Network technicians patch and repatch dense racks, and loose cords hang in front of the ports, hide labels and get pulled by accident. They need a 2U horizontal cable manager: a channel on the front of a 19-inch rack, above or below a patch panel or switch. Cords enter from the units above and below, run sideways, and leave at either end or through to the rear. A cover hides them. Technicians work from above or below, so it must open either way, and come off for large changes.

It is used indoors at 10 to 40 °C, and opened a few times a week. Cords must not chafe. The unit must be fitted and removed from the front aisle.

The maker is a rack-accessory firm with moulding, extrusion, machining, welding, laser cutting, press and folding shops, painting and plating. Outside suppliers offer castings, rubber, springs, magnets and fasteners.

| Subject | Target or limit |
|---|---|
| Volume | 20,000 a year |
| Rack interface | EIA-310, 2U: panel 482.6 × 88.1 mm; holes on 465.1 × 76.2 mm centres; #12-24 or M6 screws |
| Height, shut and empty | Nothing beyond the panel's 88.1 mm |
| Depth | At most 130 mm in front of the posts, cover shut; nothing behind them |
| Capacity | 48 cords of 6 mm, filling at most 40% of the section |
| Cord entry | At least every 50 mm, above and below; 6 mm cords stay in with the cover off |
| Rear passage | 25 mm bundle at left, middle and right |
| Cord weight | 50 N along the channel; front sags at most 2 mm |
| Hand load, cover off | 44 N up or down over any 80 mm of the front edge, no lasting bend |
| Cover | Opens at least 110° up or down, stays up by itself, comes off without tools |
| Pull to open | At most 30 N |
| Mass | At most 1.5 kg |
| Plastics | UL 94 V-0 |

**Design reasoning**

**What the cords and hands ask for**

Forty-eight cords of 6 mm have a section of 48 × 28.3 = 1,360 mm². At 40% fill they need 3,400 mm², so a channel about 65 mm high and 90 mm deep has room to spare. Their 50 N is a light load when spread along the channel. The hand is worse: 44 N over 80 mm lands on about two cord guides, 22 N each, at the end of a long lever. That case sizes the guides and their roots.

**Fingers on a steel back**

Separate fingers above and below let a cord drop in beside its port without being unplugged. I set them at 44 mm pitch, ten a row.

They could be cut from the same sheet as the back. The blank would then grow from about 120 to 280 mm high, most of it scrap between the fingers, and the cords would hang on thin sheet edges. Moulded fingers can be rounded where cords lie on them.

A whole row in one moulding would be 440 mm long. If its shrinkage varies by 0.1%, each end moves about 0.2 mm, which takes most of the 0.3 mm of side play in the snaps that hold it. I choose modules of two fingers, 87.5 mm long, five a row. One module serves both rows, turned over, and a broken one is replaced singly.

**The back panel**

The panel is 2 mm DC01 steel. Flanges bend forward along both long edges, so nothing stands behind the posts. They stop 22 mm in front of the web, and their outer faces are 79.1 mm apart, which leaves 4.5 mm above and below for the modules' skin. A finger with 22 N at its tip bends the flange most beside a catch hole: 22 N × 92 mm on a strip 32.6 mm wide gives about 93 MPa, against a yield of about 140 MPa.

Three round-ended openings, 132 × 29 mm, let bundles through to the rear. The ears have 12 × 7 mm slots for either screw.

**Holding a finger without screws**

Screws would mean at least ten a unit, with heads or nuts among the cords. Instead, each module pushes onto the flange. Its 4.5 mm skin lies outside the steel, and a tongue behind each finger lies inside. The groove is 2.2 mm wide. Crush ribs narrow it to 2.0 mm, so they grip the coated flange, 2.14 mm thick, by 0.14 mm. A catch on each tongue reaches 0.8 mm into a hole in the flange and stops the module from being pulled off forward.

The hand load has a lever of 78.5 mm to the flange's front edge, so 1,727 N mm. Pushed toward the channel, the tongue carries it: its root of 16 × 4.8 mm sees 28 MPa. Pushed outward, the skin beside the window carries it, 25 mm wide and 4.5 mm thick, at 20 MPa. Flame-retardant PC-ABS yields at about 55 MPa.

The stem is 8 mm wide and ends in a cross bar. The gap between neighbouring bars is 5 mm, so a 6 mm cord has to spread the fingers to pass. The stem's outer face rises 1 mm toward the channel, as room for sag.

The bars alone would leave 72 mm open between the two rows, and a cord that only runs along the channel could fall forward. So an arm, 5.4 mm thick at its root, stands on the middle of each bar and points across this front, clear of the cover's clips. Opposite tips are 3 mm apart, and 5 mm when the lower row has sagged its full 2 mm, still too little for a 6 mm cord. A forward pull of 10 N at a tip puts about 25 MPa on the arm's root.

**A cover with a hinge on both edges**

A hinge above and a latch below would open only one way. A sliding cover needs its own length, over 400 mm, free beside the rack. So each edge must be both hinge and latch, and the cross bars are already there to serve as pivots. Four identical clips, two an edge, snap over them.

The cover is 1.2 mm steel, 432 × 88.1 mm, and weighs about 0.36 kg. Its back stands 5.3 mm in front of the bars, so if it is pressed in between its clips, the other bars support it.

**One hook that lets go, turns and holds**

Each clip has a fixed jaw on the channel side of the bar and a sprung hook, 2 mm thick, on the outside. The bar is 6 mm round with a flat 0.75 mm deep facing outward. When the cover is shut, the hook's nose has to lift only about 0.4 mm to pass this flat. On a full round it would be 1.2 mm. I estimate 24 N to release one edge.

As the cover turns, a bead on the hook climbs from the flat onto the round, and its squeeze grows from about 0.1 to 0.5 mm. This brakes the cover. Near the end the bead drops onto a second flat, 0.2 mm deep, which holds the cover open. The cover's edge meets the stems at 124°.

A key, 4 mm wide, stands in the 5 mm gap between two bars and stops sideways sliding. Beside it, a lug turns under the bars' tips, so the open cover can't be levered off its hinge easily.

**Making the pieces**

At 20,000 a year the panel and cover are pierced and blanked in dies, and the panel's flanges are bent on a brake. Reliefs beside the flanges reach 1 mm past the start of the bend, and the catch holes stay 4.7 mm clear of it. Both parts are powder coated, and the slots and grooves allow for 0.07 mm a side.

The 200,000 modules need a mould without slides. A window in the skin over each tongue lets the cavity steel reach through and form the catch. The fingers are hollow toward the channel, with 2.5 mm walls and 1° of draft. The arms point the same way and taper by the same 1°, so they need no slides either.

The 80,000 clips are acetal, which is springy and slides well. Their section runs along the hinge axis, so the mould opens that way and forms hook, jaw and slot without slides.

The only bought parts are four rack screws, packed loose.

**Putting it together**

Lay the panel in a fixture. Press five modules onto the upper flange until they click, then five onto the lower. Push four clips over the cover's edges until their barbs snap in. Press the cover onto the bars, try it both ways, and pack it with the screws.

**Check against the brief**

- Rack interface: met before coating, 482.6 × 88.1 mm, slots on 465.1 × 76.2 mm. The screws are reached from the front, beside the cover.
- Height, shut and empty: missed by 0.14 mm. Clips and cover are flush with the panel's edges, but powder brings the drawn height to 88.1 + 2 × 0.07 = 88.24 mm. Panel, cover and skins must be drawn lower, by the coat and their tolerances.
- Depth: met, 114.3 mm over the clip pads, nothing behind the posts.
- Capacity: met, about 23% of 65 × 91 mm.
- Cord entry: met, every 44 mm. Staying in with the cover off: met for 6 mm cords within a module, by the 5 mm gap in the slots and by the arms across the front, whose tips are 3 + 2 = 5 mm apart at full sag; thinner cords than the gap can slip out. At a seam, side play alone widens the slot to 5 + 2 × 0.3 = 5.6 mm, so retention there has to be worked out with slew and tolerances. How easily cords still go in past the arms has to be tried.
- Rear passage: met, 29 mm high in three places.
- Cord weight: to be tested; I estimate about 1 mm of sag. The lower clips sag too, slightly past the unit's own space.
- Hand load: to be tested. Section stresses are below yield, 28 MPa in the module and 93 MPa in the flange; the web between the openings, 20 mm wide, has yet to be calculated. Peaks at the corners are higher and need a test, as does the catch, which lifts partly out when a finger is pushed inward.
- Cover angle and removal: met without cords, 124° either way, and it pulls off by hand. A second manager mounted directly against this one blocks opening toward it, and cords close behind the bars can stop the cover's edge short. At 110° the edge is 7.5 mm behind the pivot, across the path of a cord against the bars, so the angle is missed there and the edge must be cut back between the stems.
- Staying up: to be tested. The weight gives about 100 N mm at the stop, against an estimated 350 N mm of hold. Halfway, the brake only about balances the cover, so it may sink.
- Pull to open: missed if friction is high; 24 N estimated, but high friction could bring it to 37 N. That is over the limit, so the hook's nose must reach less far behind the bar; how much less depends on the plastic below, and the cover will hold less firmly.
- Mass: met, 1.35 kg, of which the twenty arms are about 15 g.
- Plastics: met by the modules, missed by the clips. Acetal is only HB; I took it for its spring, but the clips must go to a V-0 plastic such as unfilled flame-retardant polyamide 66. It softens as it takes up moisture, so brake and hold need working out again.
- Volume: not shown; dies and moulds suit it, but cycle times and cost are still to be calculated.
- Climate and life: not shown. Sag and grip need a creep sum at 40 °C, and the hooks a fatigue and wear sum for a service life the buyer must state.

Other weak spots remain. A pull at one corner also unsnaps the upper clip on that side. About 25 N on the free edge of the open cover brings the acetal clips near yield; in moist polyamide it takes less. The new clips must cure both. The fingers' outer edges are rounded, but the rims of their hollows are not, and the panel openings are only brushed and coated, so chafing stays open: the rims must be rounded and the openings edged, then tested.

Not yet drawn in the model below:

- Clips in V-0 plastic, with the shorter nose: no release until their pull, brake, hold and strength are tested.
- The reduced height, the cover's cut-back edge, and the rounded rims and edged openings.

design.py (build123d, millimetres) builds the pieces and their assembly, and ends with product, the parts list, where each made piece names the folder of its shop programs. Its other words: bodies: what moves as one, the first standing still; joins: how the copies of a body hold; joints: a tree, each at 0 in the pose drawn; holds_by: the pair that keeps a setting, or hand, or load; stops: copies that meet at the end of a range; followers: pushed along until they touch; order: each copy with the way it comes from, and how far; show: about six seconds of the product at work; stands: false if it is held, hung or bolted down; mounted: what a wall, door or bench holds; comes_out: pulls right out; limbs: a latch, tab or flap that bends as part of its piece; carries: the load of its use; yearly: how many are made in a year; spec: the ratings, loads, sizes and flows of such a product; turn: leaves its place by turning; tools: tool points with their payload.

FILE: design.py
"""2U horizontal cable manager: a steel back panel, two rows of snap-on fingers, and a cover that opens up or down."""
from math import acos, atan2, cos, degrees, hypot, radians, tan

from build123d import *


# Back panel; its front face is y = 0
U = 44.45  # EIA-310 rack unit
WIDTH, HEIGHT = 482.6, 88.1  # EIA-310, 2U
SLOT_X, SLOT_Z = 465.1, 76.2  # EIA-310 hole centres
SLOT_L, SLOT_W = 12, 7  # for #12-24 or M6 rack screws
PANEL_T, BEND_R = 2, 1.5  # thick enough that the pierced web does not twist under the cords
EAR_R = 3
RELIEF_W, RELIEF_D = 3, 9  # reaches past the bend
OPENINGS, OPENING_PITCH, OPENING_L, OPENING_W = 3, 152, 132, 29
CORNER_R, PUNCH_R = 1.5, 1  # free corners and small corners of stamped outlines
PLAY, END_PLAY = 0.2, 0.3  # to bare steel: beside a sheet, and at each end of a snap
COAT = 0.07  # powder, a side; it takes up part of the play

# Finger module; its outer face is z = 0, and z runs toward the channel
PITCH, MODULES, SEAM = 44, 5, 0.5
WALL, SKIN, DRAFT, RIM_R = 2.5, 4.5, 1, 1  # the skin lies on the flange and carries the fingers' outward load
ROOT_Y, ROOT_W, ROOT_H, ROOT_R = -27, 26, 11.5, 5
ROOT_T, SEAT_R = 4, 1  # root wall, and the radius where the skin leaves it
STEM_Y, STEM_W, STEM_H = -55, 8, 7.5
STEM_RISE = 1  # toward the channel, so that a loaded finger stays in its own rack unit
NOSE_Y, HEAD_W, BLEND_R = -95, 18, 6
PIVOT_Y, PIVOT_Z, BAR_D, BAR_L = -100.5, 5, 6, 33
TIP_GAP, TIP_R, TIP_Z = 5, 2, 0.5  # the outer half of each bar runs on as a tip: it keeps the cords in, and the open cover on
ARM_D, ARM_GAP, ARM_R = 5.4, 3, 1.5  # opposite arms close the front to a 6 mm cord, even when the lower row has sagged 2 mm
BAR_FLAT, CAM_R = 0.75, 2  # the hook's bead rests on this outer flat when the cover is shut, and leaves it over a broad radius
DETENT_ANGLE, DETENT_FLAT = 68, 0.2  # the bead drops onto this flat when the cover is open
FLOOR_R = 0.7  # in the hollow fingers
GUSSET_T, GUSSET_L, GUSSET_PITCH = 1.6, 11, 9  # in the hollow root, in front of the tongue
WINDOW_W, WINDOW_L, WINDOW_R, SHUT_OFF = 19, 18, 2, 3
TONGUE_Y, TONGUE_W, TONGUE_R = -6, 16, 1.2  # lies under the window, on the flange's inner face
RIB_W, RIB_PITCH, RIB_LEAD = 1, 14, 0.6  # crush ribs on the tongue reach the bare steel, so they grip by the thickness of its coat
CATCH_Y, CATCH_W, CATCH_L, CATCH_H, CATCH_LAND = -10.5, 10, 4, 1, 0.5  # barb on the tongue

# Cover
COVER_Y, COVER_L, COVER_T = -110, 432, 1.2

# Hinge clip; its origin is on the pivot, and z runs toward the channel
CLIP_W, CLIP_H, LEG, CLIP_R, CLIP_DRAFT = 22, 22, 2.3, 0.5, 0.5
UPPER_CLIP_X, LOWER_CLIP_X = 2 * PITCH, 3 * PITCH
GRIP, PINCH_Z = 1.5, 20  # slot for the coated cover, and the bead in it that presses the cover onto the pad
HOOK_T, HOOK_BORE = 2, 6  # in the gap between two bars; the draft opens the bore by 0.1 to 0.2 where they run
HOOK_Y, HOOK_WRAP = -0.7, 36  # from here the hook curls behind the bar by this angle; a shut pair lets go at about 24 N
BEAD_Y, BEAD_Z, BEAD_R = 1.3, -2.7, 0.6  # rides on the round of the bar: a pair brakes with about 140 N mm, and holds the cover open with 350
LIP_R, LIP_RISE, LIP_L = 2.5, 11, 5
JAW_T, JAW_L, JAW_LEAD = 2.3, 4, 3  # the fixed jaw is flat until past the hook's nose, then leads in
CRADLE_T, CRADLE_H = 1.6, 1.5  # on the fixed jaw; the bead seats the bar in it
KEY_W, KEY_NOSE, KEY_REACH = 4, 0.8, 1  # a pointed key stands between two tips and keeps the cover from sliding
LUG_W, LUG_L, LUG_PLAY = 9, 1, 0.25  # turns under the two tips and takes the pull of the open cover's stop
BARB_Z, BARB_W, BARB_L, BARB_H = 15, 8, 3.5, 0.9  # behind the pad; snaps into the cover

# Sizes that follow
ROW_L = 2 * MODULES * PITCH
SEAT_Y = ROOT_Y + ROOT_T  # the root wall's rear face
FLANGE_Y = SEAT_Y + SEAT_R
FLANGE_Z = HEIGHT / 2 - SKIN  # outer face, from the middle of the panel
WEB_Z = FLANGE_Z - BEND_R - PANEL_T  # where the bends begin
TONGUE_Z = SKIN + PANEL_T + PLAY
NOSE_DROP = PIVOT_Z - BAR_D / 2 + BAR_FLAT + 0.1  # the stem ends just inside the cross bar
CATCH_HOLE = (CATCH_W + 2 * PLAY + PUNCH_R, CATCH_L + 2 * END_PLAY)
CATCH_HOLE_Y = CATCH_Y - END_PLAY + CATCH_HOLE[1] / 2
BARB_HOLE = (BARB_W + 2 * PLAY + PUNCH_R, BARB_L + 2 * END_PLAY)
BARB_HOLE_Z = HEIGHT / 2 - BARB_Z + END_PLAY - BARB_HOLE[1] / 2
NOTCH_W, NOTCH_D = CLIP_W + 2 * END_PLAY, LEG + GRIP / 2
CLIPS = [(side * x, row) for x, row in ((UPPER_CLIP_X, 1), (LOWER_CLIP_X, -1)) for side in (-1, 1)]
STAND_OFF = PIVOT_Y - COVER_Y - COVER_T  # from the pivot to the back of the cover
GRIP_Y = COVER_Y + GRIP / 2 - PIVOT_Y  # middle of the clip's slot, from the pivot; the pad lies on the cover
STEM_TILT = atan2(STEM_RISE, STEM_Y - NOSE_Y)
STEM_OFF = (PIVOT_Z - (STEM_Y - PIVOT_Y) * tan(STEM_TILT)) * cos(STEM_TILT)  # from the pivot to the stem's outer face
SWING = degrees(atan2(STAND_OFF, PIVOT_Z) + acos(STEM_OFF / hypot(STAND_OFF, PIVOT_Z)) - STEM_TILT)  # until the cover's edge meets the stems


def make_back_panel():
    with BuildPart() as panel:
        # channel: the web and both flanges
        with BuildSketch(Plane.YZ) as section:
            with Locations((FLANGE_Y, 0)):
                Rectangle(PANEL_T - FLANGE_Y, 2 * FLANGE_Z, align=(Align.MIN, Align.CENTER))
                Rectangle(-FLANGE_Y, 2 * (FLANGE_Z - PANEL_T), align=(Align.MIN, Align.CENTER), mode=Mode.SUBTRACT)
            fillet(section.vertices().group_by(Axis.X)[2], BEND_R + PANEL_T)
            fillet(section.vertices().filter_by_position(Axis.X, -0.1, 0.1), BEND_R)
        extrude(amount=ROW_L / 2, both=True)
        fillet(panel.edges().filter_by(Axis.Z).group_by(Axis.Y)[0], CORNER_R)
        # ears, with a bend relief beside each flange
        with BuildSketch(Plane.XZ) as ears:
            RectangleRounded(WIDTH, HEIGHT, EAR_R)
            with GridLocations(0, HEIGHT, 1, 2):
                Rectangle(ROW_L + RELIEF_W, HEIGHT - 2 * WEB_Z, mode=Mode.SUBTRACT)
            with GridLocations(ROW_L + RELIEF_W, HEIGHT, 2, 2):
                RectangleRounded(RELIEF_W, 2 * RELIEF_D, PUNCH_R, mode=Mode.SUBTRACT)
            fillet(ears.vertices().filter_by(lambda v: abs(v.X) < SLOT_X / 2 and abs(v.Y) > FLANGE_Z), PUNCH_R)
        extrude(amount=-PANEL_T)
        # rack slots and cable openings
        with BuildSketch(Plane.XZ):
            with GridLocations(SLOT_X, SLOT_Z, 2, 2):
                SlotOverall(SLOT_L, SLOT_W)
            with GridLocations(OPENING_PITCH, 0, OPENINGS, 1):
                SlotOverall(OPENING_L, OPENING_W)
        extrude(amount=-PANEL_T, mode=Mode.SUBTRACT)
        # a hole in the flange for each finger's catch
        with BuildSketch():
            with Locations((0, CATCH_HOLE_Y)), GridLocations(PITCH, 0, 2 * MODULES, 1):
                RectangleRounded(*CATCH_HOLE, PUNCH_R)
        extrude(amount=HEIGHT / 2, both=True, mode=Mode.SUBTRACT)
    return panel.part


def finger_plan(inset=0):
    """One finger seen from outside, from the root wall to the pivot."""
    half = [(ROOT_W / 2, ROOT_Y), (STEM_W / 2, STEM_Y), (STEM_W / 2, NOSE_Y), (HEAD_W / 2, PIVOT_Y)]
    with BuildSketch() as plan:
        Polygon(*[(inset - x, y) for x, y in half], *[(x - inset, y) for x, y in reversed(half)], align=None)
        fillet(plan.vertices().filter_by_position(Axis.Y, NOSE_Y, STEM_Y), BLEND_R + inset)
    return plan.sketch


def module_side():
    """The module seen from its end: a skin on the flange, the root wall, and fingers that dip to the cross bar."""
    tip, lean = PIVOT_Y - BAR_D, (ROOT_H - SKIN) * tan(radians(DRAFT))
    with BuildSketch(Plane.YZ) as side:
        Polygon((0, 0), (0, SKIN), (SEAT_Y, SKIN), (SEAT_Y - lean, ROOT_H), (ROOT_Y - BLEND_R, ROOT_H), (STEM_Y, STEM_H),
                (tip, STEM_H), (tip, NOSE_DROP), (PIVOT_Y, NOSE_DROP), (NOSE_Y, STEM_RISE), (STEM_Y, 0), align=None)
        fillet(side.vertices().filter_by_position(Axis.X, NOSE_Y, ROOT_Y), BLEND_R)
        fillet(side.vertices().sort_by_distance((SEAT_Y, SKIN))[0], SEAT_R)
    return side.sketch


def drafted(section, amount, angle):
    """A section drawn along its normal; a positive angle narrows it."""
    base = Plane(section.face())
    with BuildPart() as prism:
        extrude(section, amount)
        draft(prism.faces().filter_by(lambda f: abs(f.normal_at().dot(base.z_dir)) < 0.1), base, angle)
    return prism.part


def hollow():
    """The room inside one finger, open toward the channel."""
    with BuildPart() as room:
        add(drafted(Pos(Z=WALL) * finger_plan(WALL), ROOT_H, -DRAFT))
        extrude(Pos(Z=WALL) * module_side(), amount=PITCH, both=True, mode=Mode.INTERSECT)
        walls = room.faces().filter_by(lambda f: abs(f.normal_at().Z) < 0.1 and f.center().Y > PIVOT_Y + 1)
        floor = walls.edges().filter_by(lambda e: e.center().Z < NOSE_DROP + WALL + 0.1)
        corners = walls.edges().filter_by(lambda e: e.center().Y > ROOT_Y - 1 and abs(e.tangent_at().Z) > 0.9)
        fillet(floor + corners, FLOOR_R)
    return room.part


def gussets():
    """Two ribs that lead the tongue's load from the root wall into the finger."""
    back, toe = ROOT_Y + WALL / 2, ROOT_Y - GUSSET_L
    with BuildPart() as ribs:
        with BuildSketch(Plane.XY.offset(WALL / 2)), Locations((0, back)), GridLocations(GUSSET_PITCH, 0, 2, 1):
            Rectangle(GUSSET_T, back - toe, align=(Align.CENTER, Align.MAX))
        extrude(amount=ROOT_H - WALL / 2, taper=DRAFT / 2)
        with BuildSketch(Plane.YZ):
            Polygon((ROOT_Y - WALL, ROOT_H), (toe, ROOT_H), (toe, WALL + RIM_R), align=None)
        extrude(amount=GUSSET_PITCH, both=True, mode=Mode.SUBTRACT)
    return ribs.part


def window():
    """The opening in the skin through which the mould forms one tongue, and the radius at its root."""
    with BuildPart() as opening:
        with BuildSketch(), Locations((0, SEAT_Y)):
            RectangleRounded(WINDOW_W, WINDOW_L, WINDOW_R, align=(Align.CENTER, Align.MIN))
        extrude(amount=TONGUE_Z, taper=SHUT_OFF)
        with BuildSketch(Plane.YZ) as side, Locations((SEAT_Y, 0)):
            Polygon((0, 0), (WINDOW_L, 0), (WINDOW_L, TONGUE_Z), (TONGUE_Z * tan(radians(SHUT_OFF)), TONGUE_Z), align=None)
            fillet(side.vertices().group_by(Axis.Y)[-1].sort_by(Axis.X)[0], TONGUE_R)
        extrude(amount=WINDOW_W, both=True, mode=Mode.INTERSECT)
    return opening.part


def tongue():
    """Lies on the flange's inner face. It is thickest at its root, where it carries the finger, and has a catch near its tip."""
    root = SEAT_Y - 0.1
    with BuildPart() as spring:
        with BuildSketch(Plane.XY.offset(WALL)) as plan, Locations((0, root)):
            Rectangle(TONGUE_W, TONGUE_Y - root, align=(Align.CENTER, Align.MIN))
            Rectangle(TONGUE_W + 3 * TONGUE_R, SEAT_R, align=(Align.CENTER, Align.MAX))
            fillet(plan.vertices().group_by(Axis.Y)[1].sort_by(Axis.X)[1:3], TONGUE_R)
        extrude(amount=ROOT_H - WALL, taper=DRAFT)
        with BuildSketch(Plane.YZ):
            Polygon((SEAT_Y + TONGUE_R, ROOT_H), (TONGUE_Y, TONGUE_Z + WALL), (TONGUE_Y, ROOT_H), align=None)
        extrude(amount=TONGUE_W, both=True, mode=Mode.SUBTRACT)
        add(window(), mode=Mode.SUBTRACT)
        with BuildSketch(Plane.YZ), Locations((CATCH_Y, TONGUE_Z)):
            Polygon((0, 0), (0, -CATCH_H), (CATCH_LAND, -CATCH_H), (CATCH_L, 0), align=None)
        extrude(amount=CATCH_W / 2, both=True)
        for x in (-RIB_PITCH / 2, RIB_PITCH / 2):
            with BuildSketch(Plane.YZ.offset(x)), Locations((0, TONGUE_Z)):
                Polygon((root, 0), (root, -PLAY), (CATCH_Y + CATCH_L - RIB_LEAD, -PLAY), (CATCH_Y + CATCH_L, 0), align=None)
            extrude(amount=RIB_W / 2, both=True)
    return spring.part


def cross_bar():
    """Pivot of the cover: a cam with two flats for the hook's bead, and a tip at each end."""
    with BuildPart() as bar:
        Cylinder(BAR_D / 2, PITCH - TIP_GAP, rotation=(0, 90, 0))
        fillet(bar.edges().filter_by(GeomType.CIRCLE), TIP_R)
        with BuildSketch(Plane.XZ), Locations((0, TIP_Z)), GridLocations(BAR_L + BAR_D, 0, 2, 1):
            RectangleRounded(BAR_D, BAR_D, CLIP_R, align=(Align.CENTER, Align.MIN))
        extrude(amount=BAR_D, both=True, mode=Mode.SUBTRACT)
        fillet(bar.edges().filter_by(lambda e: abs(e.center().Z - TIP_Z) < 0.01 and abs(e.center().X) > BAR_L / 2 + CLIP_R + 0.1), TIP_Z)
        with BuildSketch(Plane.YZ) as cam:
            Circle(BAR_D / 2)
            for angle, depth in ((-90, BAR_FLAT), (DETENT_ANGLE, DETENT_FLAT)):
                with PolarLocations(BAR_D - depth, 1, angle):
                    Rectangle(BAR_D, BAR_D, mode=Mode.SUBTRACT)
            fillet(cam.vertices().filter_by(lambda v: v.X > 1 and abs(v.Y) > 1), CAM_R)
        extrude(amount=PITCH, both=True, mode=Mode.INTERSECT)
    return bar.part


def arm():
    """Stands on the middle of the cross bar, clear of the clips, and reaches across the open front."""
    root = PIVOT_Z - 1  # inside the bar and the floor of the hollow
    length = (HEIGHT - ARM_GAP) / 2 - root
    with BuildPart() as post:
        with Locations((0, PIVOT_Y, root)):
            Cone(ARM_D / 2, ARM_D / 2 - length * tan(radians(DRAFT)), length, align=(Align.CENTER, Align.CENTER, Align.MIN))
        fillet(post.edges().sort_by(Axis.Z)[-1], ARM_R)
    return post.part


def make_finger_module():
    length = 2 * PITCH - SEAM
    with BuildPart() as module:
        # root band and two fingers
        with BuildSketch() as plan:
            Rectangle(length, -ROOT_Y, align=(Align.CENTER, Align.MAX))
            with GridLocations(PITCH, 0, 2, 1):
                add(finger_plan())
            fillet(plan.vertices().filter_by(lambda v: abs(v.Y - ROOT_Y) < 0.1 and abs(v.X) < length / 2 - 1), ROOT_R)
        extrude(amount=ROOT_H, taper=DRAFT)
        extrude(module_side(), amount=PITCH, both=True, mode=Mode.INTERSECT)
        # round the edges that cords touch
        flanks = module.faces().filter_by(lambda f: abs(f.normal_at().Z) < 0.1 and PIVOT_Y + 1 < f.center().Y < ROOT_Y + 0.5)
        edges = flanks.edges().filter_by(lambda e: abs(e.tangent_at().Z) < 0.5)
        fillet(edges.filter_by(lambda e: e.center().Z < PIVOT_Z), WALL)
        fillet(edges.filter_by(lambda e: e.center().Z > PIVOT_Z), RIM_R)
        # cross bars: they keep the cords in, and are the pivots of the cover
        with GridLocations(PITCH, 0, 2, 1):
            add(Pos(0, PIVOT_Y, PIVOT_Z) * cross_bar())
            add([hollow(), window()], mode=Mode.SUBTRACT)
            add([gussets(), tongue(), arm()])
    return module.part


def make_cover():
    with BuildPart() as cover:
        with BuildSketch(Plane.XZ) as blank:
            RectangleRounded(COVER_L, HEIGHT, CORNER_R)
            # a notch sinks each clip flush with the edge
            with Locations([(x, row * HEIGHT / 2) for x, row in CLIPS]):
                Rectangle(NOTCH_W, 2 * NOTCH_D, mode=Mode.SUBTRACT)
            fillet(blank.vertices().filter_by(lambda v: abs(v.X) < LOWER_CLIP_X + NOTCH_W), PUNCH_R)
            # holes for the barbs, under the pads
            with Locations([(x, row * BARB_HOLE_Z) for x, row in CLIPS]):
                RectangleRounded(*BARB_HOLE, PUNCH_R, mode=Mode.SUBTRACT)
        extrude(amount=-COVER_T)
    return cover.part


def make_hinge_clip():
    bore, heel, toe = HOOK_BORE / 2, GRIP_Y + LEG, JAW_L + JAW_LEAD
    with BuildPart() as clip:
        with BuildSketch(Plane.YZ, mode=Mode.PRIVATE) as section:
            # pad and back leg, astride the cover
            with Locations((GRIP_Y, -PIVOT_Z)):
                Rectangle(GRIP + 2 * LEG, CLIP_H, align=(Align.CENTER, Align.MIN))
            with Locations((GRIP_Y, LEG - PIVOT_Z + CLIP_H / 2)):
                SlotOverall(CLIP_H, GRIP, rotation=90, mode=Mode.SUBTRACT)
            fillet(section.vertices().group_by(Axis.Y)[-1] + section.vertices().group_by(Axis.X)[0].sort_by(Axis.Y)[:1], CLIP_R)
            with Locations((GRIP_Y - GRIP / 2 + COVER_T + BEAD_R, PINCH_Z - PIVOT_Z)):
                Circle(BEAD_R)
            # fixed jaw, with a lead-in, and a cradle that stands clear of the back leg
            back = -bore - CRADLE_T
            Polygon((heel, bore), (back, bore), (back, -CRADLE_H), (0, -CRADLE_H), (0, bore), (JAW_L, bore), (toe, bore + JAW_T / 2),
                    (toe, bore + JAW_T), (heel, bore + JAW_T), align=None)
            Circle(bore, mode=Mode.SUBTRACT)
            # sprung hook, with its bead and a flared lip
            with BuildLine():
                leaf = Line((heel, -bore - HOOK_T / 2), (HOOK_Y, -bore - HOOK_T / 2))
                arc = JernArc(leaf @ 1, leaf % 1, bore + HOOK_T / 2, HOOK_WRAP)
                nose = JernArc(arc @ 1, arc % 1, LIP_R, -HOOK_WRAP - LIP_RISE)
                PolarLine(nose @ 1, LIP_L, direction=nose % 1)
                offset(amount=HOOK_T / 2)
            make_face()
            with Locations((BEAD_Y, BEAD_Z)):
                Circle(BEAD_R)
            fillet(section.vertices().filter_by(lambda v: heel < v.X < -bore + 0.5 and -bore - 0.1 < v.Y < bore + JAW_T + 0.1), CLIP_R)
        add(drafted(section.sketch, CLIP_W / 2, CLIP_DRAFT))
        # key on the fixed jaw
        with BuildSketch(Plane.XY.offset(-KEY_REACH)):
            Polygon((0, -KEY_REACH), (KEY_W / 2, -KEY_REACH), (KEY_W / 2, JAW_L), (KEY_NOSE / 2, toe - CLIP_R / 2), (0, toe - CLIP_R / 2), align=None)
        extrude(amount=KEY_REACH + bore + JAW_T / 2 + 0.1)
        # lug beside the key: its face lies under the tips when the cover is open
        with BuildSketch(Plane.YZ, mode=Mode.PRIVATE) as lug:
            lean, top, foot = radians(180 - SWING), TIP_Z + LUG_PLAY, bore + JAW_T / 2
            apex = top / tan(lean / 2)
            Polygon((apex, top), (apex + LUG_L, top), (toe - CLIP_R, foot), (apex + (foot - top) / tan(lean), foot), align=None)
        add(drafted(lug.sketch, LUG_W / 2, CLIP_DRAFT))
        # barb behind the pad
        with BuildSketch(Plane.YZ, mode=Mode.PRIVATE) as barb, Locations((GRIP_Y - GRIP / 2, BARB_Z - PIVOT_Z)):
            Polygon((-BARB_H, 0), (BARB_H, 0), (BARB_H, BARB_H), (-BARB_H, 2 * BARB_L - BARB_H), align=None)
        add(drafted(barb.sketch, BARB_W / 2, CLIP_DRAFT))
        mirror(about=Plane.YZ)
    return clip.part


def in_row(row, x, y=0, z=0):
    """A place in the upper (1) or lower (-1) row, z in from its outer face."""
    return Location((x, y, U + row * (HEIGHT / 2 - z)), (0, 180 if row > 0 else 0, 0))


if __name__ == "__main__":
    module, clip = make_finger_module(), make_hinge_clip()
    places = [(i - (MODULES - 1) / 2) * 2 * PITCH for i in range(MODULES)]
    assembly = Compound(children=[
        Location((0, 0, U)) * make_back_panel(),  # Back panel-1
        *[in_row(row, x) * module for row in (1, -1) for x in places],  # Finger module
        Location((0, COVER_Y, U)) * make_cover(),  # Cover-1
        *[in_row(row, x, PIVOT_Y, PIVOT_Z) * clip for x, row in CLIPS],  # Hinge clip
    ])

modules = [f"Finger module-{i + 1}" for i in range(2 * MODULES)]
clips = [f"Hinge clip-{i + 1}" for i in range(len(CLIPS))]
hooks = [f"hook {i + 1}" for i in range(len(CLIPS))]
gripped = [modules[i] for i in (1, 3, 5, 8)]  # the module in each hook; a lower hook spans two, and one is listed
HOOK_ROOT = -5.7  # from the pivot: the hook turns about this place as it bends
product = {
    "name": "2U horizontal cable manager",
    "yearly": 20000,
    "pieces": {
        "Back panel": {"folder": "back_panel", "material": "steel DC01", "finish": "#232326 paint"},  # textured powder coat
        "Finger module": {"folder": "finger_module", "material": "PC-ABS V0", "finish": "black plastic"},
        "Cover": {"folder": "cover", "material": "steel DC01", "finish": "#232326 paint"},  # satin powder coat
        "Hinge clip": {"folder": "hinge_clip", "material": "acetal (POM)", "finish": "black plastic"},
    },
    "bodies": {"frame": ["Back panel-1", *modules], "cover": ["Cover-1", *clips]},
    "joins": [*[[m, "Back panel-1", "snap"] for m in modules], *[[c, "Cover-1", "snap"] for c in clips]],
    # The cover swings up until the beads drop onto their detent flats, or pulls off. It swings down on the lower bars likewise; one axis is listed
    "joints": [{"name": "cover", "type": "turn-slide", "on": "frame", "moves": "cover", "at": [0, PIVOT_Y, U + HEIGHT / 2 - PIVOT_Z],
                "axis": [0, -1, 0], "about": [-1, 0, 0], "range": {"slide": [0, 30], "turn": [0, SWING]}, "comes_out": True,
                "holds_by": [clips[0], gripped[0]]}],
    # The cover's edge meets all ten stems; the lugs keep the clips on their bars up to about 25 N at the free edge. One module is listed
    "stops": [{"joint": "cover.turn", "at": SWING, "between": ["Cover-1", "Finger module-3"]}],

    # Each hook bends together with the clip's back leg; listed is the leaf's stroke
    "limbs": [{"name": hook, "of": clip, "box": [[-CLIP_W, HOOK_ROOT, -6], [CLIP_W, 13, -CRADLE_H - 0.1]], "axis": [row, 0, 0], "range": [0, 6],
               "at": list(in_row(row, x, PIVOT_Y + HOOK_ROOT, PIVOT_Z - (HOOK_BORE + HOOK_T) / 2).position)}
              for hook, clip, (x, row) in zip(hooks, clips, CLIPS)],
    "followers": [{"joint": hook, "between": [hook, module], "toward": -1} for hook, module in zip(hooks, gripped)],
    "order": [
        {"put": ["Back panel-1"]},
        *[{"put": [m], "from": [0, -1, 0], "travel": 30} for m in modules],
        {"group": "door", "steps": [
            {"put": ["Cover-1"]},
            {"put": clips[:2], "from": [0, 0, 1], "travel": 25},
            {"put": clips[2:], "from": [0, 0, -1], "travel": 25}]},
        {"put": ["@door"], "from": [0, -1, 0], "travel": 20},
    ],
    "show": [{"move": {"cover.turn": 8}, "seconds": 0.7}, {"move": {"cover.turn": 123}, "seconds": 1.5}, {"move": {"cover.turn": 8}, "seconds": 1.5},
             {"move": {"cover.turn": 0}, "seconds": 0.7}, {"move": {"cover.slide": 30}, "seconds": 1}, {"move": {"cover.slide": 0}, "seconds": 1}],
    "carries": [{"on": modules[MODULES:], "newtons": 50}],  # patch cords on the lower row
    "stands": False,
    "mounted": ["Back panel-1"],  # by four rack screws, which come loose in the box

    "spec": {"size": [482.6, 114.3, 88.1], "grams": 1350, "mates": [["Back panel-1", "rack 19 2U"]],
             "loads": [{"on": modules[i], "newtons": 22, "way": [0, 0, -1], "at": [side * PITCH / 2, PIVOT_Y, U + row * (HEIGHT / 2 - PIVOT_Z)]}
                       for i, row in ((2, 1), (7, -1)) for side in (-1, 1)],  # a hand of 44 N on two fingertips of either row
             # The cover comes off first, then the cords and the rack screws, and the unit is held by its fingers
             "swap": {"pull": [0, -1, 0], "grip": "Finger module-1", "tools": True}},
}
